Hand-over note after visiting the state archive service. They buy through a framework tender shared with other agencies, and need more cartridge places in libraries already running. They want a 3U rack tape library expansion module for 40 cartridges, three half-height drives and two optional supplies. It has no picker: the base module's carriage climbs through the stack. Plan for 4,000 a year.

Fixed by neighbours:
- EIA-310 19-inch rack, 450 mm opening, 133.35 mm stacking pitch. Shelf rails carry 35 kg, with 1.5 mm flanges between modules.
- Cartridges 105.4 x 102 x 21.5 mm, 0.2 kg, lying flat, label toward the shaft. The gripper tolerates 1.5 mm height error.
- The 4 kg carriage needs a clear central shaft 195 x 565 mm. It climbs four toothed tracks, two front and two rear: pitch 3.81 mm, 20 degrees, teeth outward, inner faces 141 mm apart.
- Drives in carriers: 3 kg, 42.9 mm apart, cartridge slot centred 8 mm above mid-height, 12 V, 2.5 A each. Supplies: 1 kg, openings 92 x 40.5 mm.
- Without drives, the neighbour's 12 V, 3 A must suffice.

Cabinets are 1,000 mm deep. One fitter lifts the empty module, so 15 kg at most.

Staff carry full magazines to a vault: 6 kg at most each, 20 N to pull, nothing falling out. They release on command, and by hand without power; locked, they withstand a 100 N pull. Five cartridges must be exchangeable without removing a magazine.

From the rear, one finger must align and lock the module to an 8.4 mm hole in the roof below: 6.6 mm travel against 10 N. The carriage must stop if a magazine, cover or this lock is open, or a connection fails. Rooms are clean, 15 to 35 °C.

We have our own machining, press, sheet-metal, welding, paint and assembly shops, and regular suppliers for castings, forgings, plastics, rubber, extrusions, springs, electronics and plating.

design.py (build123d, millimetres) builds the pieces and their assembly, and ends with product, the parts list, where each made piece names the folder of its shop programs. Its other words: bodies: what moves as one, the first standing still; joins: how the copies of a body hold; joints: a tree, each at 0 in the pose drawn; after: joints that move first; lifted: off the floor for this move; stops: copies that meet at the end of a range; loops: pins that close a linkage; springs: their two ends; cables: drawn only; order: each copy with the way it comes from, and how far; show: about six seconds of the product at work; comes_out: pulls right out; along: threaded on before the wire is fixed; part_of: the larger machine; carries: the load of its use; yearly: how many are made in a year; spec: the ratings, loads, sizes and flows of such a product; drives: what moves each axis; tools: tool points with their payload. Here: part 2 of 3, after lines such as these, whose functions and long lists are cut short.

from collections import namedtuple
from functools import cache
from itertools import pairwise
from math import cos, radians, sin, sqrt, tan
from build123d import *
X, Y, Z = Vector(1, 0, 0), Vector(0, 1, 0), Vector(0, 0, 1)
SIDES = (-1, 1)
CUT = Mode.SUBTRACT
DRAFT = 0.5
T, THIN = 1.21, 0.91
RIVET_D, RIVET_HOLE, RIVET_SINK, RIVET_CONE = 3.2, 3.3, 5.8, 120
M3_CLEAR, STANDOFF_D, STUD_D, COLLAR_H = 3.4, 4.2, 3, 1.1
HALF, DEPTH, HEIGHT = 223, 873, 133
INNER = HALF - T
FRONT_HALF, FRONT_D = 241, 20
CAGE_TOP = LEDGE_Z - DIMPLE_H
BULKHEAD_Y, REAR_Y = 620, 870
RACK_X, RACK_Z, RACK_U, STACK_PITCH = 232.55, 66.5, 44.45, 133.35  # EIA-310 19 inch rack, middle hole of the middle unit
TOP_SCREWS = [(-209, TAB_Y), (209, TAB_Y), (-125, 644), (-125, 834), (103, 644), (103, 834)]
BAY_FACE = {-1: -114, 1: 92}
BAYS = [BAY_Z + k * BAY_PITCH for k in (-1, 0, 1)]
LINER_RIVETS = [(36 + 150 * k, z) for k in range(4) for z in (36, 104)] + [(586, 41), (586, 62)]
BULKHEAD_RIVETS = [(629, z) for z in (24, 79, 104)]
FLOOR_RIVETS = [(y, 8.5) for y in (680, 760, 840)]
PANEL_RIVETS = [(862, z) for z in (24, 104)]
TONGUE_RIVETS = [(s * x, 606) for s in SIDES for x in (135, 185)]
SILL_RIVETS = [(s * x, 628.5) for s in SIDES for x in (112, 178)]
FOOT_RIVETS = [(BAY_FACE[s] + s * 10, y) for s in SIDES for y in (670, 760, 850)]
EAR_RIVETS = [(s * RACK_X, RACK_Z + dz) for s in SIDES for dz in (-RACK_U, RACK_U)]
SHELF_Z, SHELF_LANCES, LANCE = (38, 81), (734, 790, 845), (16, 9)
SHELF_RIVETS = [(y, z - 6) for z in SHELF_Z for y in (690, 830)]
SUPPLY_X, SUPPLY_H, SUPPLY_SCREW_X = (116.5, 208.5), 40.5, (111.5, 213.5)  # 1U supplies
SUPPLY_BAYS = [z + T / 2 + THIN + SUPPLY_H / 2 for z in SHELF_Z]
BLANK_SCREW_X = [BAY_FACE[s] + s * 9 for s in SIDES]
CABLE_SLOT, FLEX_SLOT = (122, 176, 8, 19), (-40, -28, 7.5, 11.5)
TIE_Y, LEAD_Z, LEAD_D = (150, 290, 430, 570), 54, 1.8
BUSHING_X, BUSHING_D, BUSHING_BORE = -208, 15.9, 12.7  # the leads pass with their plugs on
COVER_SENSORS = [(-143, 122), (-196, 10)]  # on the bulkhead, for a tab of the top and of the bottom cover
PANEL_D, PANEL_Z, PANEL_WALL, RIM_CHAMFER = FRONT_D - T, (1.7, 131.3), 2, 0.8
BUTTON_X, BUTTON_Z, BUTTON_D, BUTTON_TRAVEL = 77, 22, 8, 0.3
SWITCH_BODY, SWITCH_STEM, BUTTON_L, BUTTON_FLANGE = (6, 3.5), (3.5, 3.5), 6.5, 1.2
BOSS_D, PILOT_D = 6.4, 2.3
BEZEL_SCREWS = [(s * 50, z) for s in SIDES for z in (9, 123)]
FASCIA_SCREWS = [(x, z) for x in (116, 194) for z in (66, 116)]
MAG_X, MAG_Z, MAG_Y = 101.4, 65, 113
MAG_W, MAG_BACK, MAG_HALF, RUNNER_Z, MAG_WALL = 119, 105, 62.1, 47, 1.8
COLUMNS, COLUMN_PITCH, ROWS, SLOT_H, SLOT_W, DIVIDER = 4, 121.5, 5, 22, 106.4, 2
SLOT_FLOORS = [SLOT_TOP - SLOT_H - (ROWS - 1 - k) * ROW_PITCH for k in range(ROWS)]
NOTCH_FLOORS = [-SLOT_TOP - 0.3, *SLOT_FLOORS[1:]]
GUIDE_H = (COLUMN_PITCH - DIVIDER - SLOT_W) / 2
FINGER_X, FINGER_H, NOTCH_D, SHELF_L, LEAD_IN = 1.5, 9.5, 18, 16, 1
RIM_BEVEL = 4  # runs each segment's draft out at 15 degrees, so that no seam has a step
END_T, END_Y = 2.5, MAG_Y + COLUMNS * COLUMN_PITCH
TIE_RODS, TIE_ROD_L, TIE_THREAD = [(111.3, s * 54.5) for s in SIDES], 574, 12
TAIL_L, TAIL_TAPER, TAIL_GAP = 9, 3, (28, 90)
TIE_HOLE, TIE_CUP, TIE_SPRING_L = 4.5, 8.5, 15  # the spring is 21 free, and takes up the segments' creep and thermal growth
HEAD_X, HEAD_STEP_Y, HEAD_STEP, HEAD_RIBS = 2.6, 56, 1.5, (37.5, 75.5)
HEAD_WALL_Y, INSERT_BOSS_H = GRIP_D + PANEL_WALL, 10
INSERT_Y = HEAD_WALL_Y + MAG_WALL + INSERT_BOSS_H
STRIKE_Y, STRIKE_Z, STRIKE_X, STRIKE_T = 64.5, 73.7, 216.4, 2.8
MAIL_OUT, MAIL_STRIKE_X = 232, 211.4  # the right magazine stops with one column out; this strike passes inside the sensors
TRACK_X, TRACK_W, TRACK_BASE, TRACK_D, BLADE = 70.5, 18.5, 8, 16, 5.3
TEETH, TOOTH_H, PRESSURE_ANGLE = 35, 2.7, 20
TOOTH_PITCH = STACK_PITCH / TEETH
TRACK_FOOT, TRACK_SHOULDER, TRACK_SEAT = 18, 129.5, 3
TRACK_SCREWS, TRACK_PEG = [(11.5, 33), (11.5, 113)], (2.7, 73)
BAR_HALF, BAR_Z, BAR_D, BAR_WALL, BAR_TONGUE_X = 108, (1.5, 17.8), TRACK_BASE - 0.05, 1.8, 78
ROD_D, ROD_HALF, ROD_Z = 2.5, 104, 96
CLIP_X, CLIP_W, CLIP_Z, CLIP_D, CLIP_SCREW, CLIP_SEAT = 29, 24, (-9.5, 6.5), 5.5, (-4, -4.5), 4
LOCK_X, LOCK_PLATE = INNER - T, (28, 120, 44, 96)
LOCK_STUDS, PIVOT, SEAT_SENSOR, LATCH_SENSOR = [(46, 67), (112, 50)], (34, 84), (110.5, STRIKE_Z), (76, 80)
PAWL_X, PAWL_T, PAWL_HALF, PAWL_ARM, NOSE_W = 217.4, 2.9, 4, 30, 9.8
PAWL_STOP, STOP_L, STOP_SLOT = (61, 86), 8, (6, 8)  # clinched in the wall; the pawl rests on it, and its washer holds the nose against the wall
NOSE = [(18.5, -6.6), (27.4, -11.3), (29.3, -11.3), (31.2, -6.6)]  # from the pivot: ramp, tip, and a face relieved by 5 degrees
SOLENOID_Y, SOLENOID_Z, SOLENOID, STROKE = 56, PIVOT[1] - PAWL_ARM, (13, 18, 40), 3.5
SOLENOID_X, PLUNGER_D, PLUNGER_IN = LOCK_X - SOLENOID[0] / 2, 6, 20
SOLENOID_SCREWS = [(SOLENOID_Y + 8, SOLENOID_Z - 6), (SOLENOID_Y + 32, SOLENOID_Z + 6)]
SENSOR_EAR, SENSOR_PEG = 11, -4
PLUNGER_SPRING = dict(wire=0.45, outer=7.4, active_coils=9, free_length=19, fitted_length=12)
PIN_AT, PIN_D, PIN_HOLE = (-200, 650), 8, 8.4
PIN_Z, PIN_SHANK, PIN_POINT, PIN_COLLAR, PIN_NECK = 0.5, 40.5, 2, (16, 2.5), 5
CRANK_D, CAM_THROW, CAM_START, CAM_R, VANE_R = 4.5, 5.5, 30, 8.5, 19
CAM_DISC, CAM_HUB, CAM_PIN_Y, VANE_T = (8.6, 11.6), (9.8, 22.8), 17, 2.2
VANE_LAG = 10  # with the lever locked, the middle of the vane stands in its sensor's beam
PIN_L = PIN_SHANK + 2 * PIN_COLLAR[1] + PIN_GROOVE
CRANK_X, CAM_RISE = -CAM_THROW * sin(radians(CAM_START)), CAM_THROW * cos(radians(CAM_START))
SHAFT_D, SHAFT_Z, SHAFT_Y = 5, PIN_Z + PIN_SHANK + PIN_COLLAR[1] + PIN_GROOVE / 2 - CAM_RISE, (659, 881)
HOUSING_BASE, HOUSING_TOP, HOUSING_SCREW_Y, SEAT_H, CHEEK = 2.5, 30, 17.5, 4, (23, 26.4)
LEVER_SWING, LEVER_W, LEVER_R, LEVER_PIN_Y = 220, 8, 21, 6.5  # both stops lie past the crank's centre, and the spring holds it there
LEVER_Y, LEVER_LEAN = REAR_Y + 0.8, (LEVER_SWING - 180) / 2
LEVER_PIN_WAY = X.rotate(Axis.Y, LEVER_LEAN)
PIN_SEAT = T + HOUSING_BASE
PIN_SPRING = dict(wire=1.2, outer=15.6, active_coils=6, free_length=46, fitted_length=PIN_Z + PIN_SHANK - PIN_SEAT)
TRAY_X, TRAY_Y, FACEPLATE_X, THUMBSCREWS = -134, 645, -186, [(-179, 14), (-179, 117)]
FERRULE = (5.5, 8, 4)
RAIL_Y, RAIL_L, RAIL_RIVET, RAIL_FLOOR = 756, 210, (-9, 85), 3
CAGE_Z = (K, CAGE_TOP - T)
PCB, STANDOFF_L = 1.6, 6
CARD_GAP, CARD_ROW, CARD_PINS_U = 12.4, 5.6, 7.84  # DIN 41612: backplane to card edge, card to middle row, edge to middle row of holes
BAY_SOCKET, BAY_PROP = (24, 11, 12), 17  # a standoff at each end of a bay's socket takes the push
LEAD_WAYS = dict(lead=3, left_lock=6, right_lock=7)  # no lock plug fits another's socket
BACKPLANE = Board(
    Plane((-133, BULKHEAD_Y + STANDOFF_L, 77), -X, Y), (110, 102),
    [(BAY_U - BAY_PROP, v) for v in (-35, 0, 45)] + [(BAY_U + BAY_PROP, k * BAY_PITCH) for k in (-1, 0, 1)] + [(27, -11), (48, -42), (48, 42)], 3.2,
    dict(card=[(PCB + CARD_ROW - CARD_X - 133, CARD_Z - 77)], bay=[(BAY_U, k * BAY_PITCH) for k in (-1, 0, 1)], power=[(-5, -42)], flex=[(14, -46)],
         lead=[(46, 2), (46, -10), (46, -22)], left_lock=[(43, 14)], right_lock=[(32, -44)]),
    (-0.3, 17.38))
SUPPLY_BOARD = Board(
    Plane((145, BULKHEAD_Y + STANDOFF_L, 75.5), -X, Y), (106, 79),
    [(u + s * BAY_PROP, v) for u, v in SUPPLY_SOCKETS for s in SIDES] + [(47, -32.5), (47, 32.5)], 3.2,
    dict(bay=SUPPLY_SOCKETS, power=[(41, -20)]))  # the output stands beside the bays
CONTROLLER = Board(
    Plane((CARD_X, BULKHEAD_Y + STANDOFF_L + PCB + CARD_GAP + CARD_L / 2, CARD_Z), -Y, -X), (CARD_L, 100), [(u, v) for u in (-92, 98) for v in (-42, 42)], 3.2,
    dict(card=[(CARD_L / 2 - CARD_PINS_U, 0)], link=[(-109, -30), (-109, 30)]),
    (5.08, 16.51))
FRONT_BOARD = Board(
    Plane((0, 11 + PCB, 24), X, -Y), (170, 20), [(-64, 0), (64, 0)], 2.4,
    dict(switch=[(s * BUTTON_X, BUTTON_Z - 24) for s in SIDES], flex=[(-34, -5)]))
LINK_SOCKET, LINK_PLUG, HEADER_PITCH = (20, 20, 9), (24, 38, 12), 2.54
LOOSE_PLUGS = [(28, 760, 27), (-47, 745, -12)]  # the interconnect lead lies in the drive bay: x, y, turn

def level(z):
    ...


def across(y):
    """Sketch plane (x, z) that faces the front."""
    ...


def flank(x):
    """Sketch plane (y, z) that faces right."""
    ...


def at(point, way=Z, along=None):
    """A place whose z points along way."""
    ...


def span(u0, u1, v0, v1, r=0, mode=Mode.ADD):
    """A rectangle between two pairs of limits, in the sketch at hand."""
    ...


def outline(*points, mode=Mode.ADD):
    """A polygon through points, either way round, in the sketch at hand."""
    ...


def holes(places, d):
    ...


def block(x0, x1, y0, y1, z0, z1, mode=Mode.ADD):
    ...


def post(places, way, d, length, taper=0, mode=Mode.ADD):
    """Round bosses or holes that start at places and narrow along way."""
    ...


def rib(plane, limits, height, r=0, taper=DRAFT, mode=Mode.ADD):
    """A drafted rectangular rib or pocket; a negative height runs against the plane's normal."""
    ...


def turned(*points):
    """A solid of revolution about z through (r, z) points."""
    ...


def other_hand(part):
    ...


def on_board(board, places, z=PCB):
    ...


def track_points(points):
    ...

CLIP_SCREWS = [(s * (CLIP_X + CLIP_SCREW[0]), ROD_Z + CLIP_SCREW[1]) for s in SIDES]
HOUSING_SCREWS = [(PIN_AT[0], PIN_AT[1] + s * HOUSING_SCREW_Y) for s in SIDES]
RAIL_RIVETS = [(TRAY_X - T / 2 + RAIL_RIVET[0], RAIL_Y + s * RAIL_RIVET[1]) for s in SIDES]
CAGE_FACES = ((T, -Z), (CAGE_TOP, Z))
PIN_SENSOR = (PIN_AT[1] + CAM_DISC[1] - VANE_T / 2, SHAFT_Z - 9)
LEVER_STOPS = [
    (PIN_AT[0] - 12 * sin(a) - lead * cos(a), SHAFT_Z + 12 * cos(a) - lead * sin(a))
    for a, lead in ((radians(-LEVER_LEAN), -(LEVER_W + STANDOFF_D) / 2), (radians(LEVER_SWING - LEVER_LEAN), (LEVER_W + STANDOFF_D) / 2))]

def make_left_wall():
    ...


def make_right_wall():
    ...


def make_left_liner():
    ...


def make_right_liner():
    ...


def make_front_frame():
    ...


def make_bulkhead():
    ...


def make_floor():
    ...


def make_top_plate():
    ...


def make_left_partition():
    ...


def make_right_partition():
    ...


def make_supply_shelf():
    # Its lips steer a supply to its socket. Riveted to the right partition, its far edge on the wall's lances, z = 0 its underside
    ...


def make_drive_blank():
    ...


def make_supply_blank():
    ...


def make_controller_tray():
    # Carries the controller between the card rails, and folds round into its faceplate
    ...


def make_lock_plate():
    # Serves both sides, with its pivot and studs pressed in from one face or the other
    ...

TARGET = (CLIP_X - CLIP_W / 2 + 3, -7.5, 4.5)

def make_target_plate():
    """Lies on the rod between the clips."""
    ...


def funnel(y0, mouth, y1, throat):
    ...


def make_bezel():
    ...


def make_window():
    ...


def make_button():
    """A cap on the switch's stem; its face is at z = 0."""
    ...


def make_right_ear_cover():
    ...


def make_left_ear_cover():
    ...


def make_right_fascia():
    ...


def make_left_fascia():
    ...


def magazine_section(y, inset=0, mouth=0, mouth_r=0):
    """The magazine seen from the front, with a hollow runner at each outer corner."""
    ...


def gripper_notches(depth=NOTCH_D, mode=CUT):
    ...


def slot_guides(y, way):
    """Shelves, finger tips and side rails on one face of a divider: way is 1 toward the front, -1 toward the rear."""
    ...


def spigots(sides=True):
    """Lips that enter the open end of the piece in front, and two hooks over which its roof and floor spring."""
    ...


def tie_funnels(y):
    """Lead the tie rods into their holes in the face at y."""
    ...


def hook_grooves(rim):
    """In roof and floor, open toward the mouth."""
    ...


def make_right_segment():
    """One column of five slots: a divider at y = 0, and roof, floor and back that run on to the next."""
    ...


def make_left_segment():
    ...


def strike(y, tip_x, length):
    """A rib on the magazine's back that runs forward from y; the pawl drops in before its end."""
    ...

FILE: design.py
@cache
def make_mail_segment():
    # The right magazine's second column, with the strike that stops it as an I/O station; as its last column it stops it before it falls
    end = COLUMN_PITCH - RIM_BEVEL
    with BuildPart() as segment:
        add(make_right_segment())
        strike(end, MAIL_STRIKE_X, MAG_Y + COLUMN_PITCH + end - STRIKE_Y - MAIL_OUT)
    return segment.part


def make_left_stop_segment():
    # The left magazine's last column
    return other_hand(make_mail_segment())


def spring_pockets():
    with BuildPart() as pockets:
        post([(x, END_T, z) for x, z in TIE_RODS], -Y, 8.5, END_T + TIE_CUP, DRAFT)
    return pockets.part


def tail():
    """Four tapered tongues that find lip, runners and web, and pass the rivets"""
    root, tip = END_T - LEAD_IN, END_T + TAIL_L
    with BuildPart() as tongues:
        for s in SIDES:
            add(funnel(root, (0, MAG_W, s * (MAG_HALF - 2.5), s * MAG_HALF), tip, (TAIL_TAPER, MAG_W - TAIL_TAPER, s * (MAG_HALF - 2.35), s * (MAG_HALF - 1.2))))
        extrude(magazine_section(tip), tip, mode=Mode.INTERSECT)
        block(*TAIL_GAP, 0, tip, -MAG_HALF, MAG_HALF, CUT)
    return tongues.part


@cache
def make_right_end_plate():
    cup = TIE_CUP + DIVIDER
    with BuildPart() as plate:
        extrude(magazine_section(END_T), END_T)
        chamfer(plate.faces().sort_by(Axis.Y)[-1].edges(), LEAD_IN)
        add(tail())
        with BuildSketch(across(END_T)):
            span(-1, FINGER_X, NOTCH_FLOORS[0], -NOTCH_FLOORS[0])
            gripper_notches(mode=Mode.ADD)
            span(-1, NOTCH_D, -MAG_HALF, SLOT_FLOORS[0], mode=CUT)  # the lower hook stands on this sill
        extrude(amount=END_T, mode=CUT)
        slot_guides(0, 1)
        spigots(sides=False)
        # Cups for the tie springs, which enter the runners, and stiffening ribs
        post([(x, 0, z) for x, z in TIE_RODS], -Y, 11, cup, DRAFT)
        add(spring_pockets(), mode=CUT)
        post([(x, 0, z) for x, z in TIE_RODS], -Y, TIE_HOLE, cup, mode=CUT)
        add(tie_funnels(-cup), mode=CUT)
        for z in (-RUNNER_Z, 0, RUNNER_Z):
            block(NOTCH_D + 4, MAG_BACK - 4, END_T, END_T + 3, z - 0.8, z + 0.8)
    return plate.part


def make_left_end_plate():
    return other_hand(make_right_end_plate())


def head_body(inset=0):
    """The outside of the magazine's head, or with inset the room in it; y = 0 is its rim on the first divider."""
    step, wall, nose = (y - MAG_Y + inset for y in (HEAD_STEP_Y, HEAD_WALL_Y, PANEL_D))
    small = HEAD_STEP + inset - step * tan(radians(DRAFT))
    with BuildPart() as body:
        extrude(magazine_section(0, inset, HEAD_X + inset, 3 - inset), -step, taper=DRAFT)
        extrude(magazine_section(step, small, HEAD_X + small, 3 - inset), step - wall, taper=DRAFT)
        rib(across(wall), (HEAD_X + 3 + inset, MAG_BACK - 5 - inset, 56 - MAG_Z + inset, MAG_HALF - 2.5 - inset), wall - nose, r=3 - inset)
    return body.part


@cache
def make_right_head():
    wall, nose = HEAD_WALL_Y - MAG_Y + MAG_WALL, PANEL_D - MAG_Y
    screws = [(x - MAG_X, nose, z - MAG_Z) for x, z in FASCIA_SCREWS]
    with BuildPart() as head:
        add(head_body())
        chamfer(head.faces().sort_by(Axis.Y)[-1].edges(), LEAD_IN)
        add(head_body(MAG_WALL), mode=CUT)
        add(hook_grooves(0), mode=CUT)
        for x in HEAD_RIBS:
            block(x - 1, x + 1, HEAD_STEP_Y - MAG_Y - 3, HEAD_STEP_Y - MAG_Y, MAG_HALF - 2.6, MAG_HALF - 0.8)
        with BuildSketch(level(MAG_HALF - 3)):
            outline((20, 0), (24, -4), (86, -4), (90, 0))
        extrude(amount=4, mode=CUT)
        # Room for the first divider's fingers, the strike, the bosses for the tie rods, and sockets for two bosses of the fascia
        rib(across(0), (0, HEAD_X + 4, 1.9 - MAG_HALF, MAG_HALF - 1.9), GUIDE_H + 1, mode=CUT)
        strike(0, STRIKE_X, MAG_Y - STRIKE_Y)
        post([(x, wall, z) for x, z in TIE_RODS], Y, 9.4, INSERT_BOSS_H, DRAFT)
        post([(x, wall + INSERT_BOSS_H, z) for x, z in TIE_RODS], -Y, 5, INSERT_BOSS_H, mode=CUT)
        post(screws[::3], -Y, BOSS_D + 2.8, 2)
        post(screws[::3], -Y, BOSS_D, 2, mode=CUT)
        post(screws, Y, 3.2, MAG_WALL, mode=CUT)
    return head.part


def make_left_head():
    return other_hand(make_right_head())


def plain_rod(d, length):
    with BuildPart() as rod:
        post([(0, 0, 0)], Z, d, length)
        chamfer(rod.edges().filter_by(GeomType.CIRCLE), 0.4)
    return rod.part


def make_tie_rod():
    # M4 at both ends, set in its insert with thread lock; the segments are stacked over it
    return plain_rod(4, TIE_ROD_L)


# ---------------------------------------------------------------- tracks

def track_pockets():
    """The ribbed inner side."""
    with BuildPart() as pockets:
        rib(flank(0), (2 - TRACK_D, -TRACK_BASE - 2, 2, TRACK_FOOT), 2.8, taper=1)
        for z0, z1 in ((20, 36.5), (38.5, 55), (57, 74), (76, ROD_Z - 3.3), (ROD_Z + 3.3, 114), (116, HEIGHT - 2)):
            rib(flank(0), (2 - TRACK_D, -2, z0, z1), 2.8, taper=1)
        rib(flank(0), (2 - TRACK_D, -ROD_D - 2, ROD_Z - 1.3, ROD_Z + 1.3), 2.8, taper=1)
    return pockets.part


def track_seats():
    with BuildPart() as seats:
        for x, z in TRACK_SCREWS:
            rib(across(-TRACK_BASE), (x - 3.3, TRACK_W + 2, z - 4.3, z + 4.3), TRACK_SEAT - TRACK_BASE, taper=1)
    return seats.part


@cache
def make_right_track():
    """Stands toward -y from its mounting face, teeth toward +x."""
    # Teeth run from end to end, so that they carry on in the next module
    tip, lean = BLADE + TOOTH_H, TOOTH_H * tan(radians(PRESSURE_ANGLE))
    land = 0.25 * TOOTH_PITCH
    low, high = (z for _, z in TRACK_SCREWS)
    with BuildPart() as track:
        with BuildSketch(Plane((0, -TRACK_BASE, 0), X, Y)):
            outline(*((x, -z) for x, z in ((-1, TRACK_FOOT), (TRACK_W, TRACK_FOOT), (TRACK_W, TRACK_SHOULDER), (12, TRACK_SHOULDER), (8.5, HEIGHT), (-1, HEIGHT))))
        extrude(amount=TRACK_BASE, taper=DRAFT)
        rib(across(-TRACK_BASE), (-1, BLADE, 0, HEIGHT), TRACK_D - TRACK_BASE)
        split(bisect_by=Plane.YZ)
        with BuildSketch(across(-TRACK_BASE)):
            with Locations(*((0, (HEIGHT - STACK_PITCH) / 2 + (k + 0.5) * TOOTH_PITCH) for k in range(TEETH))):
                root = land / 2 + lean
                outline((BLADE - 0.5, -root), (BLADE, -root), (tip, -land / 2), (tip, land / 2), (BLADE, root), (BLADE - 0.5, root))
        extrude(amount=TRACK_D - TRACK_BASE)
        # Outer wall of the guide channel
        block(TRACK_W - 2, TRACK_W, -TRACK_BASE - 2, -TRACK_BASE, low + 4.3, high - 4.3)
        add(track_seats(), mode=CUT)
        add(track_pockets(), mode=CUT)
        for z0, z1 in ((TRACK_FOOT + 2, low - 6.3), (low + 6.3, high - 6.3), (high + 6.3, TRACK_SHOULDER - 2)):  # cored from behind
            rib(across(0), (BLADE, TRACK_W - 2.2, z0, z1), TRACK_BASE - 2.2, taper=1, mode=CUT)
        rib(across(0), (BLADE - 0.6, 8, TRACK_SHOULDER - 3, HEIGHT - 1.8), TRACK_BASE - 2.2, taper=1, mode=CUT)
        for x, z in TRACK_SCREWS:
            rib(across(0), (BLADE - 0.6, x - 5, z - 5, z + 5), TRACK_BASE - 2.2, taper=1, mode=CUT)
        post([(x, 0, z) for x, z in TRACK_SCREWS], -Y, M3_CLEAR, TRACK_SEAT, mode=CUT)
        block(0, TRACK_W, -ROD_D - 0.1, 0, ROD_Z - ROD_D / 2 - 0.05, ROD_Z + ROD_D / 2 + 0.05, CUT)
        post([(TRACK_PEG[0], 0, TRACK_PEG[1])], Y, 3, 1.5, 5)
    return track.part


def make_left_track():
    return other_hand(make_right_track())


def duct_room():
    with BuildPart() as room:
        rib(across(0), (-BAR_HALF - 2, BAR_HALF + 2, BAR_Z[0] + BAR_WALL, BAR_Z[1] - BAR_WALL), BAR_D - BAR_WALL)
    return room.part


def make_cross_bar():
    """A duct for the leads that cross the shaft, held behind the feet of the tracks; y = 0 on the bulkhead."""
    with BuildPart() as bar:
        rib(across(0), (-BAR_HALF, BAR_HALF, *BAR_Z), BAR_D)
        fillet(bar.faces().sort_by(Axis.Y)[0].edges().filter_by(Axis.X), 1.5)
        add(duct_room(), mode=CUT)
        for s in SIDES:
            block(s * BAR_TONGUE_X - 4, s * BAR_TONGUE_X + 4, 0, 2, BAR_Z[1] - BAR_WALL, BAR_Z[1])
    return bar.part


def make_cross_rod():
    return plain_rod(ROD_D, 2 * ROD_HALF)


def clip_body():
    with BuildPart() as body:
        rib(across(0), (-CLIP_W / 2, CLIP_W / 2, *CLIP_Z), CLIP_D, r=1, taper=1)
    return body.part


@cache
def make_right_clip():
    """Clamps the rod, and the end of the target plate on it; origin on the bulkhead behind the rod."""
    half, (z0, z1) = CLIP_W / 2, CLIP_Z
    x, z = CLIP_SCREW
    with BuildPart() as clip:
        add(clip_body())
        rib(across(-CLIP_D), (x - 3.3, x + 3.3, z - 3.3, z1 - 2), CLIP_SEAT - CLIP_D, mode=CUT)
        rib(across(0), (1, half - 2, z0 + 2, z1 - 2), CLIP_D - 2, taper=1, mode=CUT)
        block(2, half - 3, -CLIP_D, 2 - CLIP_D, -2.8, 2.8, CUT)
        block(-half, half, -ROD_D, 0, -ROD_D / 2 - 0.05, ROD_D / 2 + 0.05, CUT)
        rib(across(0), (-half - 1, TARGET[0] - CLIP_X + 0.15, TARGET[1] - 0.15, TARGET[2] + 0.15), ROD_D + THIN, mode=CUT)
        post([(x, 0, z)], -Y, M3_CLEAR, CLIP_SEAT, 0.5, CUT)
    return clip.part


def make_left_clip():
    return other_hand(make_right_clip())


def make_card_rail():
    # The tray's edge runs in its slot, over the origin
    x, y = RAIL_RIVET
    with BuildPart() as rail:
        with BuildSketch():
            span(x - 6.5, 3, -RAIL_L / 2, RAIL_L / 2, r=1)
            holes([(x, s * y) for s in SIDES], RIVET_HOLE)
        extrude(amount=RAIL_FLOOR)
        with BuildSketch(level(RAIL_FLOOR)):
            for s in SIDES:
                outline(*((s * u, v) for u, v in ((0.8, 8 - RAIL_L / 2), (1.8, 1 - RAIL_L / 2), (2.8, 1 - RAIL_L / 2),
                                                  (2.8, RAIL_L / 2 - 1), (1.8, RAIL_L / 2 - 1), (0.8, RAIL_L / 2 - 8))))
        extrude(amount=3)
    return rail.part


# ---------------------------------------------------------------- locks

def pawl_bore():
    """Widens away from the lock plate, so that it bears at the foot of the pivot."""
    with BuildPart() as bore:
        post([(PAWL_T, 0, 0)], -X, STANDOFF_D + 0.25, STANDOFF_L, -3)
    return bore.part


@cache
def make_right_pawl():
    """A bell crank about x: the plunger draws its lower arm or the release pin pushes its tab; its nose stands before the strike, its vane in a sensor."""
    hub, pad, half = PAWL_X - (INNER - STANDOFF_L) - 0.15, PAWL_X - (HALF - STOP_L) - 0.25, PAWL_HALF
    (vane_y, beam_z), tab_z = (a - b for a, b in zip(LATCH_SENSOR, PIVOT)), RACK_Z - PIVOT[1]
    stop_y, stop_z = (a - b for a, b in zip(PAWL_STOP, PIVOT))
    (slot_w, slot_h), rest, rim = STOP_SLOT, stop_z + STANDOFF_D / 2, 2.5
    eye = (stop_y - slot_w / 2 - rim, stop_y + slot_w / 2 + rim, NOSE[0][1], rest + rim + 1)
    inward = Plane((0, 0, 0), Y, -X)
    with BuildPart() as pawl:
        with BuildSketch(flank(0)):
            Circle(half + 0.5)
            span(-half, half, -PAWL_ARM - 4.5, 0, r=1.5)
            outline((0, -half), *NOSE, (32.5, 0), (vane_y + 1, 0), (vane_y + 1, half), (0, half))
            span(*eye, r=2)
        extrude(amount=PAWL_T)
        with BuildSketch(flank(0)):
            outline((0, -half), NOSE[0], (stop_y, NOSE[0][1]), (stop_y, half), (0, half))
        extrude(amount=-hub)
        with BuildSketch(flank(0)):
            span(*eye, r=2)
        extrude(amount=-pad)
        with BuildSketch(inward):
            outline(*((y, -z) for y, z in NOSE), *((y, -z - 1) for y, z in NOSE[::-3]))
        extrude(amount=NOSE_W, taper=1)
        rib(flank(0), (vane_y - 1, vane_y + 1, beam_z - 1.7, half), -4.6, taper=1.5)
        rib(flank(PAWL_T), (-half, 0, tab_z - 2.5, tab_z + 2.5), HALF - 0.2 - PAWL_X - PAWL_T, taper=1.5)
        rib(flank(0), (-half, half, -PAWL_ARM - 4.5, 4.5 - PAWL_ARM), -2.5, r=1.5, taper=1.5)
        with BuildSketch(flank(PAWL_T)):
            with Locations((0, -PAWL_ARM)):
                SlotOverall(4, 2.2, rotation=90)
            span(stop_y - slot_w / 2, stop_y + slot_w / 2, rest - slot_h, rest, r=2)  # wide enough to set the lock plate
        extrude(amount=-PAWL_T - 2.5, mode=CUT)
        post([(0, 0, 0)], -X, 2 * half, hub)
        add(pawl_bore(), mode=CUT)
    return pawl.part


def make_left_pawl():
    return other_hand(make_right_pawl())


def coil(wire, outer, fitted_length, **_):
    return turned((outer / 2 - wire, 0), (outer / 2, 0), (outer / 2, fitted_length), (outer / 2 - wire, fitted_length))


def make_plunger_spring():
    return coil(**PLUNGER_SPRING)


def make_pin_spring():
    return coil(**PIN_SPRING)


def make_alignment_pin():
    """The crank runs between its two collars, and both drives and draws it."""
    r, collar_r, neck_r = PIN_D / 2, PIN_COLLAR[0] / 2, PIN_NECK / 2
    low, high = PIN_SHANK + PIN_COLLAR[1], PIN_L - PIN_COLLAR[1]
    return turned((0, 0), (r - 1.2, 0), (r, PIN_POINT), (r, PIN_SHANK), (collar_r - 0.3, PIN_SHANK), (collar_r, PIN_SHANK + 0.3),
                  (collar_r, low), (neck_r, low), (neck_r, high), (collar_r, high), (collar_r, PIN_L - 0.3), (collar_r - 0.3, PIN_L), (0, PIN_L))


def make_pin_housing(drilled=True):
    """Guides the pin, seats its spring and carries the shaft behind the cam; z = 0 on the floor."""
    screws, axis, boss = [(0, s * HOUSING_SCREW_Y, 0) for s in SIDES], SHAFT_Z - T, HOUSING_TOP - T
    with BuildPart() as housing:
        with BuildSketch():
            span(-9, 9, -HOUSING_SCREW_Y - 4.5, CHEEK[1] + 2, r=3)
        extrude(amount=HOUSING_BASE)
        post([(0, 0, HOUSING_BASE)], Z, 12.4, boss - HOUSING_BASE, DRAFT)
        rib(level(HOUSING_BASE), (-8, 8, *CHEEK), round(axis) + 4, r=1)
        post(screws, Z, 7.5, SEAT_H)
        post(screws, Z, 4.5, COLLAR_H + 0.2, mode=CUT)
        post(screws, Z, M3_CLEAR, SEAT_H, mode=CUT)
        if drilled:
            post([(0, 0, 0)], Z, PIN_D + 0.2, boss, mode=CUT)
            post([(0, CHEEK[0], axis)], Y, SHAFT_D + 0.2, CHEEK[1] - CHEEK[0], mode=CUT)
        else:
            post([(0, 0, boss)], -Z, PIN_D - 0.2, boss, DRAFT, CUT)
    return housing.part


def make_cam(drilled=True):
    """A crank about y, with a vane for the sensor; y = 0 on the pin's axis."""
    (front, back), (d, end) = CAM_DISC, CAM_HUB
    with BuildPart() as cam:
        with BuildSketch(across(back)):
            Circle(CAM_R)
        extrude(amount=back - front)
        with BuildSketch(across(back)):
            with Locations(Rot(0, 0, -VANE_LAG)):
                span(0, VANE_R, -3.5, 3.5, r=1.5)
        extrude(amount=VANE_T)
        post([(CRANK_X, front, CAM_RISE)], -Y, CRANK_D, front - PIN_NECK / 2 - 0.4, DRAFT)
        chamfer(cam.faces().sort_by(Axis.Y)[0].edges(), 0.3)
        post([(0, back, 0)], Y, d, end - back, DRAFT)
        if drilled:
            post([(0, front, 0)], Y, SHAFT_D + 0.1, end - front, mode=CUT)
            post([(-d, CAM_PIN_Y, 0)], X, 2, 2 * d, mode=CUT)
        else:
            post([(0, end, 0)], -Y, SHAFT_D - 0.3, end - front, DRAFT, CUT)
    return cam.part


def make_lever(drilled=True):
    """Its arm stands toward +z."""
    with BuildPart() as lever:
        with BuildSketch(across(3.3)):
            Circle(5.5)
            span(-LEVER_W / 2, LEVER_W / 2, 0, LEVER_R, r=2.5)
        extrude(amount=3)
        post([(0, 3.3, 0)], Y, 10.2, 7, DRAFT)
        rib(across(3.3), (-1.3, 1.3, 4, LEVER_R - 0.5), -7, r=1, taper=1)
        if drilled:
            post([(0, 0, 0)], Y, SHAFT_D + 0.1, 11, mode=CUT)
            post([(-6, LEVER_PIN_Y, 0)], X, 2, 12, mode=CUT)
        else:
            post([(0, 10.3, 0)], -Y, SHAFT_D - 0.3, 10, DRAFT, CUT)
    return lever.part


SHAFT_HOLES = [(PIN_AT[1] + CAM_PIN_Y - SHAFT_Y[0], X), (LEVER_Y + LEVER_PIN_Y - SHAFT_Y[0], LEVER_PIN_WAY)]


def make_alignment_shaft():
    with BuildPart() as shaft:
        post([(0, 0, 0)], Y, SHAFT_D, SHAFT_Y[1] - SHAFT_Y[0])
        chamfer(shaft.edges().filter_by(GeomType.CIRCLE), 0.4)
        for y, way in SHAFT_HOLES:
            post([y * Y - SHAFT_D * way], way, 2, 2 * SHAFT_D, mode=CUT)
    return shaft.part


# ---------------------------------------------------------------- boards

def bare_board(board):
    with BuildPart() as pcb:
        with BuildSketch():
            Rectangle(*board.size)
            holes(board.holes, board.hole_d)
            for u, v in board.sockets.get("power", ()):
                holes([(u + s * 3.96 / 2, v) for s in SIDES], 1.7)
            for u, v in board.sockets.get("card", ()):
                holes([(u + board.pegs[0], v + s * board.pegs[1]) for s in SIDES], 2.85)
        extrude(amount=PCB)
    return pcb.part


def make_backplane():
    return bare_board(BACKPLANE)


def make_supply_board():
    return bare_board(SUPPLY_BOARD)


def make_controller_board():
    return bare_board(CONTROLLER)


def make_front_board():
    return bare_board(FRONT_BOARD)


# ---------------------------------------------------------------- bought parts

def make_screw(d, length, head_d, head_h, point=0.0):
    """A pan or button head with its recess; point is the length of a tapping screw's tip."""
    r = d / 2
    tip = [(0.1 * d, -length), (r, point - length)] if point else [(0.77 * r, -length), (r, 0.12 * d - length)]
    with BuildPart() as screw:
        add(turned((0, -length), *tip, (r, 0), (head_d / 2, 0), (head_d / 2, head_h), (0, head_h)))
        fillet(screw.edges().filter_by(GeomType.CIRCLE).sort_by(Axis.Z)[-1], 0.55 * head_h)
        for u, v in ((0.25, 0.06), (0.06, 0.25)):
            block(-u * head_d, u * head_d, -v * head_d, v * head_d, 0.45 * head_h, head_h, CUT)
    return screw.part


def make_button_screw():
    with BuildPart() as screw:
        add(turned((0, -4), (1.15, -4), (1.5, -3.64), (1.5, 0), (2.85, 0), (2.85, 0.25), (2.4, 0.9), (1.15, 1.65), (0, 1.65)))
        with BuildSketch(level(0.6)):
            RegularPolygon(1, 6, major_radius=False)
        extrude(amount=2, mode=CUT)
    return screw.part


def make_thumbscrew():
    return turned((0, -9), (1.15, -9), (1.5, -8.6), (1.5, 0), (5, 0), (5, 7.4), (4.4, 8), (0, 8))


def make_ferrule():
    shank, d, height = FERRULE
    return turned((1.6, -T + 0.1), (shank / 2, -T + 0.1), (shank / 2, 0), (d / 2, 0), (d / 2, height), (1.6, height))


def make_rivet(grip):
    """A countersunk blind rivet as set, its head flush at z = 0."""
    r, head = RIVET_D / 2, RIVET_SINK / 2
    return turned((0.8, 0), (head, 0), (r, (r - head) / tan(radians(RIVET_CONE / 2))), (r, -grip), (2.3, -grip),
                  (2.3, -grip - 1), (r, -grip - 1.8), (0.8, -grip - 1.8))


def make_nut(d, flats, height):
    with BuildPart() as nut:
        with BuildSketch():
            RegularPolygon(flats / 2, 6, major_radius=False)
            Circle(d / 2, mode=CUT)
        extrude(amount=height)
    return nut.part


def make_lock_nut():
    with BuildPart() as nut:
        add(make_nut(4, 7, 3.2))
        add(turned((2, 3.2), (3.3, 3.2), (2.8, 5), (2, 5)))
    return nut.part


def make_sleeve(bore, d, z0, z1):
    return turned((bore / 2, z0), (d / 2, z0), (d / 2, z1), (bore / 2, z1))


def make_pin(d, length):
    return turned((0, 0), (d / 2, 0), (d / 2, length - 0.2), (d / 2 - 0.2, length), (0, length))


def make_solenoid():
    """Open frame; the plunger leaves it at y = 0 toward -y, and either broad side mounts."""
    w, h, length = SOLENOID
    with BuildPart() as solenoid:
        block(-w / 2, w / 2, 0, length, -h / 2, h / 2)
        post([(0, 0, 0)], Y, PLUNGER_D + 0.1, PLUNGER_IN + STROKE, mode=CUT)
        post([(-w / 2, y - SOLENOID_Y, z - SOLENOID_Z) for y, z in SOLENOID_SCREWS], X, 2, w, mode=CUT)
    return solenoid.part


def make_plunger():
    """Its cross pin, at y = 0, points to +x."""
    collar = SOLENOID_Y - PIVOT[0] - PLUNGER_SPRING["fitted_length"]
    with BuildPart() as plunger:
        post([(0, collar, 0)], Y, PLUNGER_D, PLUNGER_SPRING["fitted_length"] + PLUNGER_IN)
        post([(0, collar, 0)], -Y, 9, 0.8)
        block(-1.7, 0.5, -2.5, collar, -2.4, 2.4)
        post([(0, 0, 0)], X, 2, 4)
    return plunger.part


def make_sensor():
    """A slotted optical sensor with a peg and a mounting ear; the slot runs along y."""
    with BuildPart() as sensor:
        block(-7, 7, -3, 3, 0, 8.5)
        block(-2.5, 2.5, -3, 3, 2.5, 8.5, CUT)
        block(7, SENSOR_EAR + 3.5, -3, 3, 0, 2)
        post([(SENSOR_EAR, 0, 0)], Z, 3.2, 2, mode=CUT)
        post([(SENSOR_PEG, 0, 0)], -Z, 2, 1)
    return sensor.part


def make_switch():
    side, height = SWITCH_BODY
    with BuildPart() as switch:
        block(-side / 2, side / 2, -side / 2, side / 2, 0, height)
        post([(0, 0, 2 - BUTTON_TRAVEL)], Z, 4.6, 1 + BUTTON_TRAVEL, mode=CUT)
        post([(0, 0, 3)], Z, SWITCH_STEM[0] + 0.1, 1, mode=CUT)
    return switch.part


def make_switch_stem():
    r, top = SWITCH_STEM[0] / 2, SWITCH_BODY[1] + SWITCH_STEM[1]
    return turned((0, 2), (2.25, 2), (2.25, 3), (r, 3), (r, top), (0, top))


def make_socket(length, width, height, depth=0):
    """A connector's housing on a board, open at the top."""
    with BuildPart() as socket:
        block(-length / 2, length / 2, -width / 2, width / 2, 0, height)
        if depth:
            block(0.6 - length / 2, length / 2 - 0.6, 0.6 - width / 2, width / 2 - 0.6, height - depth, height, CUT)
    return socket.part


def make_plug(length, width, height, depth):
    """Seated in the socket of the same sizes, and gripped across its width."""
    with BuildPart() as plug:
        block(0.6 - length / 2, length / 2 - 0.6, 0.57 - width / 2, width / 2 - 0.57, height - depth, height + 2)
    return plug.part


def make_bay_socket():
    """Micro-Fit BMI: no latch, and a funnel that centres the floating plug of a drive or supply from 1.3 aside."""
    length, width, height = BAY_SOCKET
    with BuildPart() as socket:
        add(make_socket(length, width, height))
        block(-8.2, 8.2, -3.5, 3.5, 2.5, height, CUT)
        rib(level(height), (-9.7, 9.7, -5, 5), -2.6, taper=30, mode=CUT)
    return socket.part


def header_pins(plane, length, mode):
    with BuildSketch(plane) as pins:
        with GridLocations(HEADER_PITCH, HEADER_PITCH, 3, 10):
            Rectangle(0.6, 0.6)
    extrude(pins.sketch, length, mode=mode)

def make_card_socket():
    """DIN 41612 type C/3."""
    with BuildPart() as socket:
        add(make_socket(8.5, 29.2, 11.5))
        chamfer(socket.faces().sort_by(Axis.Z)[-1].edges(), 0.5)
        add(make_socket(10.6, 39.8, 2.9))
        header_pins(level(11.5), -6, CUT)
    return socket.part


def make_card_header():
    """DIN 41612 type C/3: its shroud finds the socket from 1 aside, before the pins touch."""
    floor, mouth = CARD_PINS_U + CARD_GAP - 11.8, CARD_PINS_U + 7.4
    with BuildPart() as header:
        block(2.5, floor, -19, 19, 0, 6)
        block(3.5, mouth, -15.85, 15.85, 0, 2 * CARD_ROW)
        block(floor, mouth, -14.7, 14.7, CARD_ROW - 4.35, CARD_ROW + 4.35, CUT)
        rib(flank(mouth), (-15.4, 15.4, CARD_ROW - 5.05, CARD_ROW + 5.05), -0.7, taper=45, mode=CUT)
        header_pins(Plane((floor, 0, CARD_ROW), Z, X), 5, Mode.ADD)
    return header.part


def make_bushing():
    """Snaps into its hole from z = 0."""
    r, bore = BUSHING_D / 2, BUSHING_BORE / 2
    return turned((bore, 1.6), (r + 0.8, 1.6), (r + 0.8, 0), (r, 0), (r, -T), (r + 0.35, -T), (r - 0.3, -6), (bore, -6))


def make_grommet(x0, x1, z0, z1):
    """Lines a slot in a sheet that lies from y = 0 to T."""
    half_x, half_z = (x1 - x0) / 2, (z1 - z0) / 2
    with BuildPart() as grommet:
        for lip, y0, y1 in ((1.5, -1, 0), (0, 0, T), (0.4, T, T + 1)):
            block(-half_x - lip, half_x + lip, y0, y1, -half_z - lip, half_z + lip)
        block(0.9 - half_x, half_x - 0.9, -1, T + 1, 0.9 - half_z, half_z - 0.9, CUT)
    return grommet.part


def slot_middle(slot, y, side=1):
    return Pos(side * (slot[0] + slot[1]) / 2, y, (slot[2] + slot[3]) / 2)


def make_link_socket():
    """Its nose enters the plug."""
    length, width, height = LINK_SOCKET
    with BuildPart() as socket:
        block(-length / 2, length / 2, -width / 2, width / 2, 0, height)
        block(-length / 2 - 5.5, -length / 2, -8.9, 8.9, 1.1, height - 1.1)
        block(-length / 2 - 5.5, -length / 2, -8, 8, 2, height - 2, CUT)
    return socket.part


def make_link_plug():
    width, length, height = LINK_PLUG
    with BuildPart() as plug:
        with BuildSketch():
            outline((-width / 2, -length / 2), (width / 2, -length / 2), (width / 2, 12), (5, length / 2), (-5, length / 2), (-width / 2, 12))
        extrude(amount=height)
        fillet(plug.edges(), 1)
        block(-9, 9, -length / 2, 6 - length / 2, 2.5, height - 2.5, CUT)
        post([(0, length / 2, height / 2)], Y, 7, 5, 8)
    return plug.part


LEAD_H, POWER_SOCKET = 6, (7.9, 8.5, 11, 8)
LEAD_SOCKETS = {kind: (2 * ways + 1.9, 4.5, LEAD_H, 4.5) for kind, ways in LEAD_WAYS.items()}


def magazine_place(side, y):
    return Pos(side * MAG_X, y, MAG_Z)


def in_magazines(points, y):
    return [(s * (MAG_X + x), y, MAG_Z + z) for s in SIDES for x, z in points]


def on_locks(points, x, along=Z):
    """Places on both lock plates that look toward the magazine."""
    return [at((s * x, y, z), -s * X, along) for s in SIDES for y, z in points]


if __name__ == "__main__":
    left_segment, right_segment = make_left_segment(), make_right_segment()
    left_track, right_track = make_left_track(), make_right_track()
    rivet, short_rivet, long_rivet = make_rivet(2 * T), make_rivet(T + THIN), make_rivet(T + RAIL_FLOOR)
    m3x5, m3x6, m3x8 = (make_screw(3, length, 5.6, 2.4) for length in (5, 6, 8))
    m2x4, m5x12, button_screw = make_screw(2, 4, 4, 0.8), make_screw(5, 12, 9.5, 3.7), make_button_screw()
    tapping, small_tapping = make_screw(2.9, 9.5, 5.5, 2.4, 2.3), make_screw(2.2, 6.5, 4.2, 1.8, 1.8)
    m3_nut, m4_nut, washer, insert = make_nut(3, 5.5, 2.4), make_lock_nut(), make_sleeve(3.2, 7, 0, 0.5), make_sleeve(4, 5, -8, 0)
    standoff, long_standoff, stud = make_sleeve(3, STANDOFF_D, 0, STANDOFF_L), make_sleeve(3, STANDOFF_D, 0, STOP_L), make_pin(STUD_D, 6)
    shelf, drive_blank, supply_blank, lock_plate, rail = make_supply_shelf(), make_drive_blank(), make_supply_blank(), make_lock_plate(), make_card_rail()
    tie_rod, button, solenoid, plunger, plunger_spring = make_tie_rod(), make_button(), make_solenoid(), make_plunger(), make_plunger_spring()
    sensor, switch, stem, thumbscrew, ferrule = make_sensor(), make_switch(), make_switch_stem(), make_thumbscrew(), make_ferrule()
    lead_socket, lead_plug = make_socket(*LEAD_SOCKETS["lead"]), make_plug(*LEAD_SOCKETS["lead"])
    power_socket, power_plug = make_socket(*POWER_SOCKET), make_plug(*POWER_SOCKET)
    bay_socket, flex_socket, link_socket, link_plug = make_bay_socket(), make_socket(7.1, 5.5, 2), make_link_socket(), make_link_plug()
    pin_x, pin_y = PIN_AT
    spring_pin, tie_spring, grommet = make_pin(2.04, 10), coil(1.4, 8, TIE_SPRING_L), make_grommet(*CABLE_SLOT)
    sensors = [*on_locks([SEAT_SENSOR], LOCK_X), at((-INNER, *PIN_SENSOR), X, Y), *(at((x, BULKHEAD_Y, z), -Y, X) for x, z in COVER_SENSORS),
               *on_locks([LATCH_SENSOR], LOCK_X, Y)]
    carried = (BACKPLANE, SUPPLY_BOARD, CONTROLLER)
    sockets = lambda kind, *boards: [place for board in boards for place in on_board(board, board.sockets[kind])]

    assembly = Compound(children=[
        Pos() * make_floor(),  # Floor
        Pos() * make_bulkhead(),  # Bulkhead
        Pos() * make_left_partition(),  # Left partition
        Pos() * make_right_partition(),  # Right partition
        Pos() * make_left_wall(),  # Left wall
        Pos() * make_right_wall(),  # Right wall
        Pos() * make_left_liner(),  # Left liner
        Pos() * make_right_liner(),  # Right liner
        Pos() * make_front_frame(),  # Front frame
        Pos() * make_top_plate(),  # Top plate
        *[Pos(0, 0, z + T / 2) * shelf for z in SHELF_Z],  # Supply shelf
        *[Pos(0, REAR_Y, z) * drive_blank for z in BAYS],  # Drive blank
        *[Pos(0, REAR_Y, z) * supply_blank for z in SUPPLY_BAYS],  # Supply blank
        *[at((x, y, 0), -Z) * rivet for x, y in SILL_RIVETS + FOOT_RIVETS],  # Floor rivet
        *[at((s * HALF, y, z), s * X) * rivet for s in SIDES for y, z in BULKHEAD_RIVETS + FLOOR_RIVETS + PANEL_RIVETS],  # Wall rivet
        *[at((x, PANEL_D, z), -Y) * rivet for x, z in EAR_RIVETS],  # Ear rivet
        *[at((s * HALF, y, z), s * X) * rivet for s in SIDES for y, z in LINER_RIVETS],  # Liner rivet
        *[at((x, y, 0), -Z) * rivet for x, y in TONGUE_RIVETS],  # Tongue rivet
        *[at((BAY_FACE[1], y, z), -X) * short_rivet for y, z in SHELF_RIVETS],  # Shelf rivet
        *[Pos(x, y, CAGE_TOP + T) * button_screw for x, y in TOP_SCREWS],  # Top screw
        *[at((x, REAR_Y + T, z), Y) * m3x5 for xs, zs in ((BLANK_SCREW_X, BAYS), (SUPPLY_SCREW_X, SUPPLY_BAYS)) for x in xs for z in zs],  # Blank screw

        Pos(-TRACK_X, BULKHEAD_Y) * left_track,  # Left track-1
        Pos(TRACK_X, BULKHEAD_Y) * right_track,  # Right track-1
        Pos(TRACK_X, FRONT_D) * Rot(0, 0, 180) * left_track,  # Left track-2
        Pos(-TRACK_X, FRONT_D) * Rot(0, 0, 180) * right_track,  # Right track-2
        *[at((x, y + s * TRACK_SEAT, z), s * Y) * m3x6 for y, s in ((BULKHEAD_Y, -1), (FRONT_D, 1)) for x, z in track_points(TRACK_SCREWS)],  # Track screw
        Pos(0, BULKHEAD_Y) * make_cross_bar(),  # Cross bar
        at((-ROD_HALF, BULKHEAD_Y - ROD_D / 2, ROD_Z), X) * make_cross_rod(),  # Cross rod
        Pos(0, BULKHEAD_Y - ROD_D, ROD_Z) * make_target_plate(),  # Target plate
        Pos(-CLIP_X, BULKHEAD_Y, ROD_Z) * make_left_clip(),  # Left clip
        Pos(CLIP_X, BULKHEAD_Y, ROD_Z) * make_right_clip(),  # Right clip
        *[at((x, BULKHEAD_Y - CLIP_SEAT, z), -Y) * m3x8 for x, z in CLIP_SCREWS],  # Clip screw

        Pos() * make_bezel(),  # Bezel
        Pos() * make_window(),  # Window
        Pos() * make_left_ear_cover(),  # Left ear cover
        Pos() * make_right_ear_cover(),  # Right ear cover
        *[at((x, FRONT_D, z), Y) * tapping for x, z in BEZEL_SCREWS],  # Bezel screw
        *[at((s * RACK_X, PANEL_D, RACK_Z), -Y) * m5x12 for s in SIDES],  # Rack screw
        FRONT_BOARD.plane.location * make_front_board(),  # Front board
        *[place * Rot(180, 0, 0) * small_tapping for place in on_board(FRONT_BOARD, FRONT_BOARD.holes, 0)],  # Front board screw
        *[place * switch for place in sockets("switch", FRONT_BOARD)],  # Switch
        *[place * stem for place in sockets("switch", FRONT_BOARD)],  # Switch stem
        *[place * Pos(0, 0, SWITCH_BODY[1] + SWITCH_STEM[1] - 2.5 + BUTTON_L) * button for place in sockets("switch", FRONT_BOARD)],  # Button

        Pos() * make_left_fascia(),  # Left fascia
        Pos() * make_right_fascia(),  # Right fascia
        magazine_place(-1, MAG_Y) * make_left_head(),  # Left head
        magazine_place(1, MAG_Y) * make_right_head(),  # Right head
        *[magazine_place(-1, MAG_Y + k * COLUMN_PITCH) * left_segment for k in range(COLUMNS - 1)],  # Left segment
        magazine_place(-1, END_Y - COLUMN_PITCH) * make_left_stop_segment(),  # Left stop segment
        *[magazine_place(1, MAG_Y + k * COLUMN_PITCH) * right_segment for k in (0, 2)],  # Right segment
        *[magazine_place(1, MAG_Y + k * COLUMN_PITCH) * make_mail_segment() for k in (1, 3)],  # Mail segment
        magazine_place(-1, END_Y) * make_left_end_plate(),  # Left end plate
        magazine_place(1, END_Y) * make_right_end_plate(),  # Right end plate
        *[at((s * x, PANEL_D + MAG_WALL, z), Y) * tapping for s in SIDES for x, z in FASCIA_SCREWS],  # Fascia screw
        *[at(p, Y) * insert for p in in_magazines(TIE_RODS, INSERT_Y)],  # Insert
        *[at(p, Y) * tie_rod for p in in_magazines(TIE_RODS, INSERT_Y - 7.5)],  # Tie rod
        *[at(p, Y) * tie_spring for p in in_magazines(TIE_RODS, END_Y - TIE_CUP)],  # Tie spring
        *[at(p, Y, Z) * m4_nut for p in in_magazines(TIE_RODS, END_Y - TIE_CUP + TIE_SPRING_L)],  # Tie nut

        *[Pos(s * (LOCK_X + T / 2)) * lock_plate for s in SIDES],  # Lock plate
        *[place * stud for place in on_locks(LOCK_STUDS, HALF)],  # Wall stud
        *[place * m3_nut for place in on_locks(LOCK_STUDS, LOCK_X)],  # Lock nut
        *[place * standoff for place in on_locks([PIVOT], INNER)],  # Pawl pivot
        *[place * long_standoff for place in on_locks([PAWL_STOP], HALF)],  # Pawl stop
        Pos(-PAWL_X, *PIVOT) * make_left_pawl(),  # Left pawl
        Pos(PAWL_X, *PIVOT) * make_right_pawl(),  # Right pawl
        *[place * washer for place in on_locks([PIVOT], INNER - STANDOFF_L)],  # Pivot washer
        *[place * m3x5 for place in on_locks([PIVOT], INNER - STANDOFF_L - 0.5)],  # Pivot screw
        *[place * washer for place in on_locks([PAWL_STOP], HALF - STOP_L)],  # Stop washer
        *[place * m3x5 for place in on_locks([PAWL_STOP], HALF - STOP_L - 0.5)],  # Stop screw
        *[Pos(s * SOLENOID_X, SOLENOID_Y, SOLENOID_Z) * solenoid for s in SIDES],  # Solenoid
        *[Pos(s * SOLENOID_X, PIVOT[0], SOLENOID_Z) * Rot(0, 90 - 90 * s, 0) * plunger for s in SIDES],  # Plunger
        *[at((s * SOLENOID_X, SOLENOID_Y, SOLENOID_Z), -Y) * plunger_spring for s in SIDES],  # Plunger spring
        *[at((s * INNER, y, z), s * X) * m2x4 for s in SIDES for y, z in SOLENOID_SCREWS],  # Solenoid screw
        *[place * sensor for place in sensors],  # Sensor
        *[place * Pos(SENSOR_EAR, 0, -T) * stud for place in sensors],  # Sensor stud
        *[place * Pos(SENSOR_EAR, 0, 2) * m3_nut for place in sensors],  # Sensor nut

        Pos(pin_x, pin_y, T) * make_pin_housing(),  # Pin housing
        *[Pos(x, y, T + SEAT_H) * m3x5 for x, y in HOUSING_SCREWS],  # Housing screw
        Pos(pin_x, pin_y, PIN_SEAT) * make_pin_spring(),  # Pin spring
        Pos(pin_x, pin_y, PIN_Z) * make_alignment_pin(),  # Alignment pin
        Pos(pin_x, pin_y, SHAFT_Z) * make_cam(),  # Cam
        Pos(pin_x, SHAFT_Y[0], SHAFT_Z) * make_alignment_shaft(),  # Alignment shaft
        Pos(pin_x, LEVER_Y, SHAFT_Z) * Rot(0, LEVER_LEAN, 0) * make_lever(),  # Lever
        at((pin_x - 5, pin_y + CAM_PIN_Y, SHAFT_Z), X) * spring_pin,  # Cam pin
        at(Vector(pin_x, LEVER_Y + LEVER_PIN_Y, SHAFT_Z) - 5 * LEVER_PIN_WAY, LEVER_PIN_WAY) * spring_pin,  # Lever pin
        *[at((x, REAR_Y - T, z), Y) * standoff for x, z in LEVER_STOPS],  # Lever stop

        *[at((TRAY_X - T / 2, RAIL_Y, z), way, X) * rail for z, way in zip(CAGE_Z, (Z, -Z))],  # Card rail
        *[at((x, y, z), out) * long_rivet for z, out in CAGE_FACES for x, y in RAIL_RIVETS],  # Rail rivet
        Pos() * make_controller_tray(),  # Controller tray
        *[at((x, REAR_Y + T, z), Y) * ferrule for x, z in THUMBSCREWS],  # Ferrule
        *[at((x, REAR_Y + T + FERRULE[2], z), Y) * thumbscrew for x, z in THUMBSCREWS],  # Thumbscrew
        BACKPLANE.plane.location * make_backplane(),  # Backplane
        SUPPLY_BOARD.plane.location * make_supply_board(),  # Supply board
        CONTROLLER.plane.location * make_controller_board(),  # Controller board
        *[place * standoff for board in carried for place in on_board(board, board.holes, -STANDOFF_L)],  # Standoff
        *[place * m3x6 for board in carried for place in on_board(board, board.holes)],  # Board screw
        sockets("card", BACKPLANE)[0] * make_card_socket(),  # Card socket
        sockets("card", CONTROLLER)[0] * make_card_header(),  # Card header
        *[place * link_socket for place in sockets("link", CONTROLLER)],  # Link socket
        *[place * bay_socket for place in sockets("bay", BACKPLANE, SUPPLY_BOARD)],  # Bay socket
        *[place * flex_socket for place in sockets("flex", BACKPLANE, FRONT_BOARD)],  # Flex socket
        *[place * lead_socket for place in sockets("lead", BACKPLANE)],  # Lead socket
        *[place * lead_plug for place in sockets("lead", BACKPLANE)],  # Lead plug
        sockets("left_lock", BACKPLANE)[0] * make_socket(*LEAD_SOCKETS["left_lock"]),  # Left lock socket
        sockets("left_lock", BACKPLANE)[0] * make_plug(*LEAD_SOCKETS["left_lock"]),  # Left lock plug
        sockets("right_lock", BACKPLANE)[0] * make_socket(*LEAD_SOCKETS["right_lock"]),  # Right lock socket
        sockets("right_lock", BACKPLANE)[0] * make_plug(*LEAD_SOCKETS["right_lock"]),  # Right lock plug
        *[place * power_socket for place in sockets("power", BACKPLANE, SUPPLY_BOARD)],  # Power socket
        *[place * power_plug for place in sockets("power", BACKPLANE, SUPPLY_BOARD)],  # Power plug
        *[Pos(x, y, T) * Rot(0, 0, turn) * link_plug for x, y, turn in LOOSE_PLUGS],  # Link plug
        at((BUSHING_X, BULKHEAD_Y, LEAD_Z), -Y) * make_bushing(),  # Bushing
        *[slot_middle(CABLE_SLOT, BULKHEAD_Y, s) * grommet for s in SIDES],  # Grommet
        slot_middle(FLEX_SLOT, FRONT_D) * Rot(0, 0, 180) * make_grommet(*FLEX_SLOT),  # Flex grommet
    ])


# ---------------------------------------------------------------- product

def copies(name, first, last=None):
    return [f"{name}-{k}" for k in range(first, (last or first) + 1)]


def half_of(name, side, count):
    """The copies on one side, of a piece that has count on each."""
    return copies(name, 1 + count * (side > 0), count + count * (side > 0))


def put(names, way=Z, travel=30, **more):
    return {"put": [names] if isinstance(names, str) else names, "from": list(way), "travel": travel, **more}


def made(material, finish, *names):
    return {name: {"folder": name.lower().replace(" ", "_"), "material": material, "finish": finish} for name in names}


def bought(what, *names, **more):
    return {name: {"bought": what, **more} for name in names}


def cable(d, finish, *corners):
    """On the chassis: straight from corner to corner, and round each at 3.8 diameters or more."""
    points, r = [Vector(corner) for corner in corners], max(3.8 * d, 3)
    ways = [(b - a).normalized() for a, b in zip(points, points[1:])]
    through = [(points[0], ways[0])]
    for corner, before, after in zip(points[1:], ways, ways[1:]):
        half = radians(before.get_angle(after)) / 2
        middle = corner + (after - before).normalized() * r * (1 / cos(half) - 1)
        through += [(corner - r * tan(half) * before, before), (middle, before + after), (corner + r * tan(half) * after, after)]
    return {"d": d, "finish": finish, "through": [["chassis", list(p), list(way)] for p, way in through + [(points[-1], ways[-1])]]}


HAND = {-1: "Left", 1: "Right"}
NUMBER = {-1: 1, 1: 2}
LOCK_SENSORS = {-1: (1, 6), 1: (2, 7)}
ON_BULKHEAD = len(BACKPLANE.holes + SUPPLY_BOARD.holes)
ON_TRAY = (ON_BULKHEAD + 1, ON_BULKHEAD + len(CONTROLLER.holes))
GALVANISED = "galvanised steel DX51D"
RIVET = dict(finish="zinc steel", material="steel", grams=0.35, set=True)
M2_HOLES = [{"male": False, "d": 2, "pitch": 0.4, "from": [-SOLENOID[0] / 2, y - SOLENOID_Y, z - SOLENOID_Z], "to": [SOLENOID[0] / 2, y - SOLENOID_Y, z - SOLENOID_Z]}
            for y, z in SOLENOID_SCREWS]


def lock_steps(s):
    n, inward = NUMBER[s], -s * X
    sensors = lambda name: [f"{name}-{k}" for k in LOCK_SENSORS[s]]
    return {"group": f"{HAND[s].lower()} lock", "steps": [
        put(f"Lock plate-{n}"),
        put([f"Pawl pivot-{n}", *sensors("Sensor stud")], -inward, 10),
        put(sensors("Sensor"), inward, 12),
        put(sensors("Sensor nut"), inward, 10),
        put(f"{HAND[s]} pawl-1", inward, 16),
        put(f"Pivot washer-{n}", inward, 10),
        put(f"Pivot screw-{n}", inward, 12),
        {"group": f"{HAND[s].lower()} solenoid", "steps": [put(f"Plunger-{n}"), put(f"Plunger spring-{n}", Y, 40), put(f"Solenoid-{n}", Y)]},
        put(f"@{HAND[s].lower()} solenoid", inward, 20),
        put(half_of("Solenoid screw", s, 2), -inward, 10)]}


def wall_steps(s):
    hand, n, inward = HAND[s], NUMBER[s], -s * X
    steps = [
        put(f"{hand} wall-1"),
        put(half_of("Wall stud", s, 2) + [f"Pawl stop-{n}"] + ["Sensor stud-3"] * (s < 0), -inward, 10),
        put(f"{hand} liner-1", inward, 30),
        put(half_of("Liner rivet", s, len(LINER_RIVETS)), -inward, 10),
        lock_steps(s),
        put(f"@{hand.lower()} lock", inward, 20),
        put(half_of("Lock nut", s, 2), inward, 10),
        put(f"Stop washer-{n}", inward, 12),
        put(f"Stop screw-{n}", inward, 12)]
    if s < 0:
        steps += [put("Sensor-3", inward, 12), put("Sensor nut-3", inward, 10)]
    return [{"group": f"{hand.lower()} side", "steps": steps}, put(f"@{hand.lower()} side", -inward, 130),
            put(half_of("Wall rivet", s, len(BULKHEAD_RIVETS + FLOOR_RIVETS + PANEL_RIVETS)), -inward, 10)]


def columns(s):
    if s < 0:
        return [*copies("Left segment", 1, COLUMNS - 1), "Left stop segment-1"]
    return ["Right segment-1", "Mail segment-1", "Right segment-2", "Mail segment-2"]


def magazine_stack(s):
    return [f"{HAND[s]} head-1", *columns(s), f"{HAND[s]} end plate-1"]


def magazine_copies(s):
    return [f"{HAND[s]} fascia-1", *magazine_stack(s), *half_of("Fascia screw", s, 4),
            *half_of("Insert", s, 2), *half_of("Tie rod", s, 2), *half_of("Tie spring", s, 2), *half_of("Tie nut", s, 2)]


def magazine_steps(s):
    hand = HAND[s]
    return [{"group": f"{hand.lower()} magazine", "steps": [
        put(f"{hand} head-1"),
        put(half_of("Insert", s, 2), Y, 80),
        put(f"{hand} fascia-1", -Y, 40),
        put(half_of("Fascia screw", s, 4), Y, 110),
        put(half_of("Tie rod", s, 2), Y, 80),
        *(put(name, Y, (COLUMNS - k) * COLUMN_PITCH + 35) for k, name in enumerate(magazine_stack(s)[1:])),
        put(half_of("Tie spring", s, 2), Y, 25),
        put(half_of("Tie nut", s, 2), Y, 15)]},
        put(f"@{hand.lower()} magazine", -Y, 620)]  # its strikes lift the pawl on the way in


def plug_top(board, kind, k, height):
    return on_board(board, [board.sockets[kind][k]], PCB + height + 2)[0].position


def into_lead_plug(kind, k, y, aside=0):
    """The last two corners of a lead that comes across at y."""
    end = plug_top(BACKPLANE, kind, k, LEAD_H) + aside * X
    return Vector(end.X, y, end.Z), end
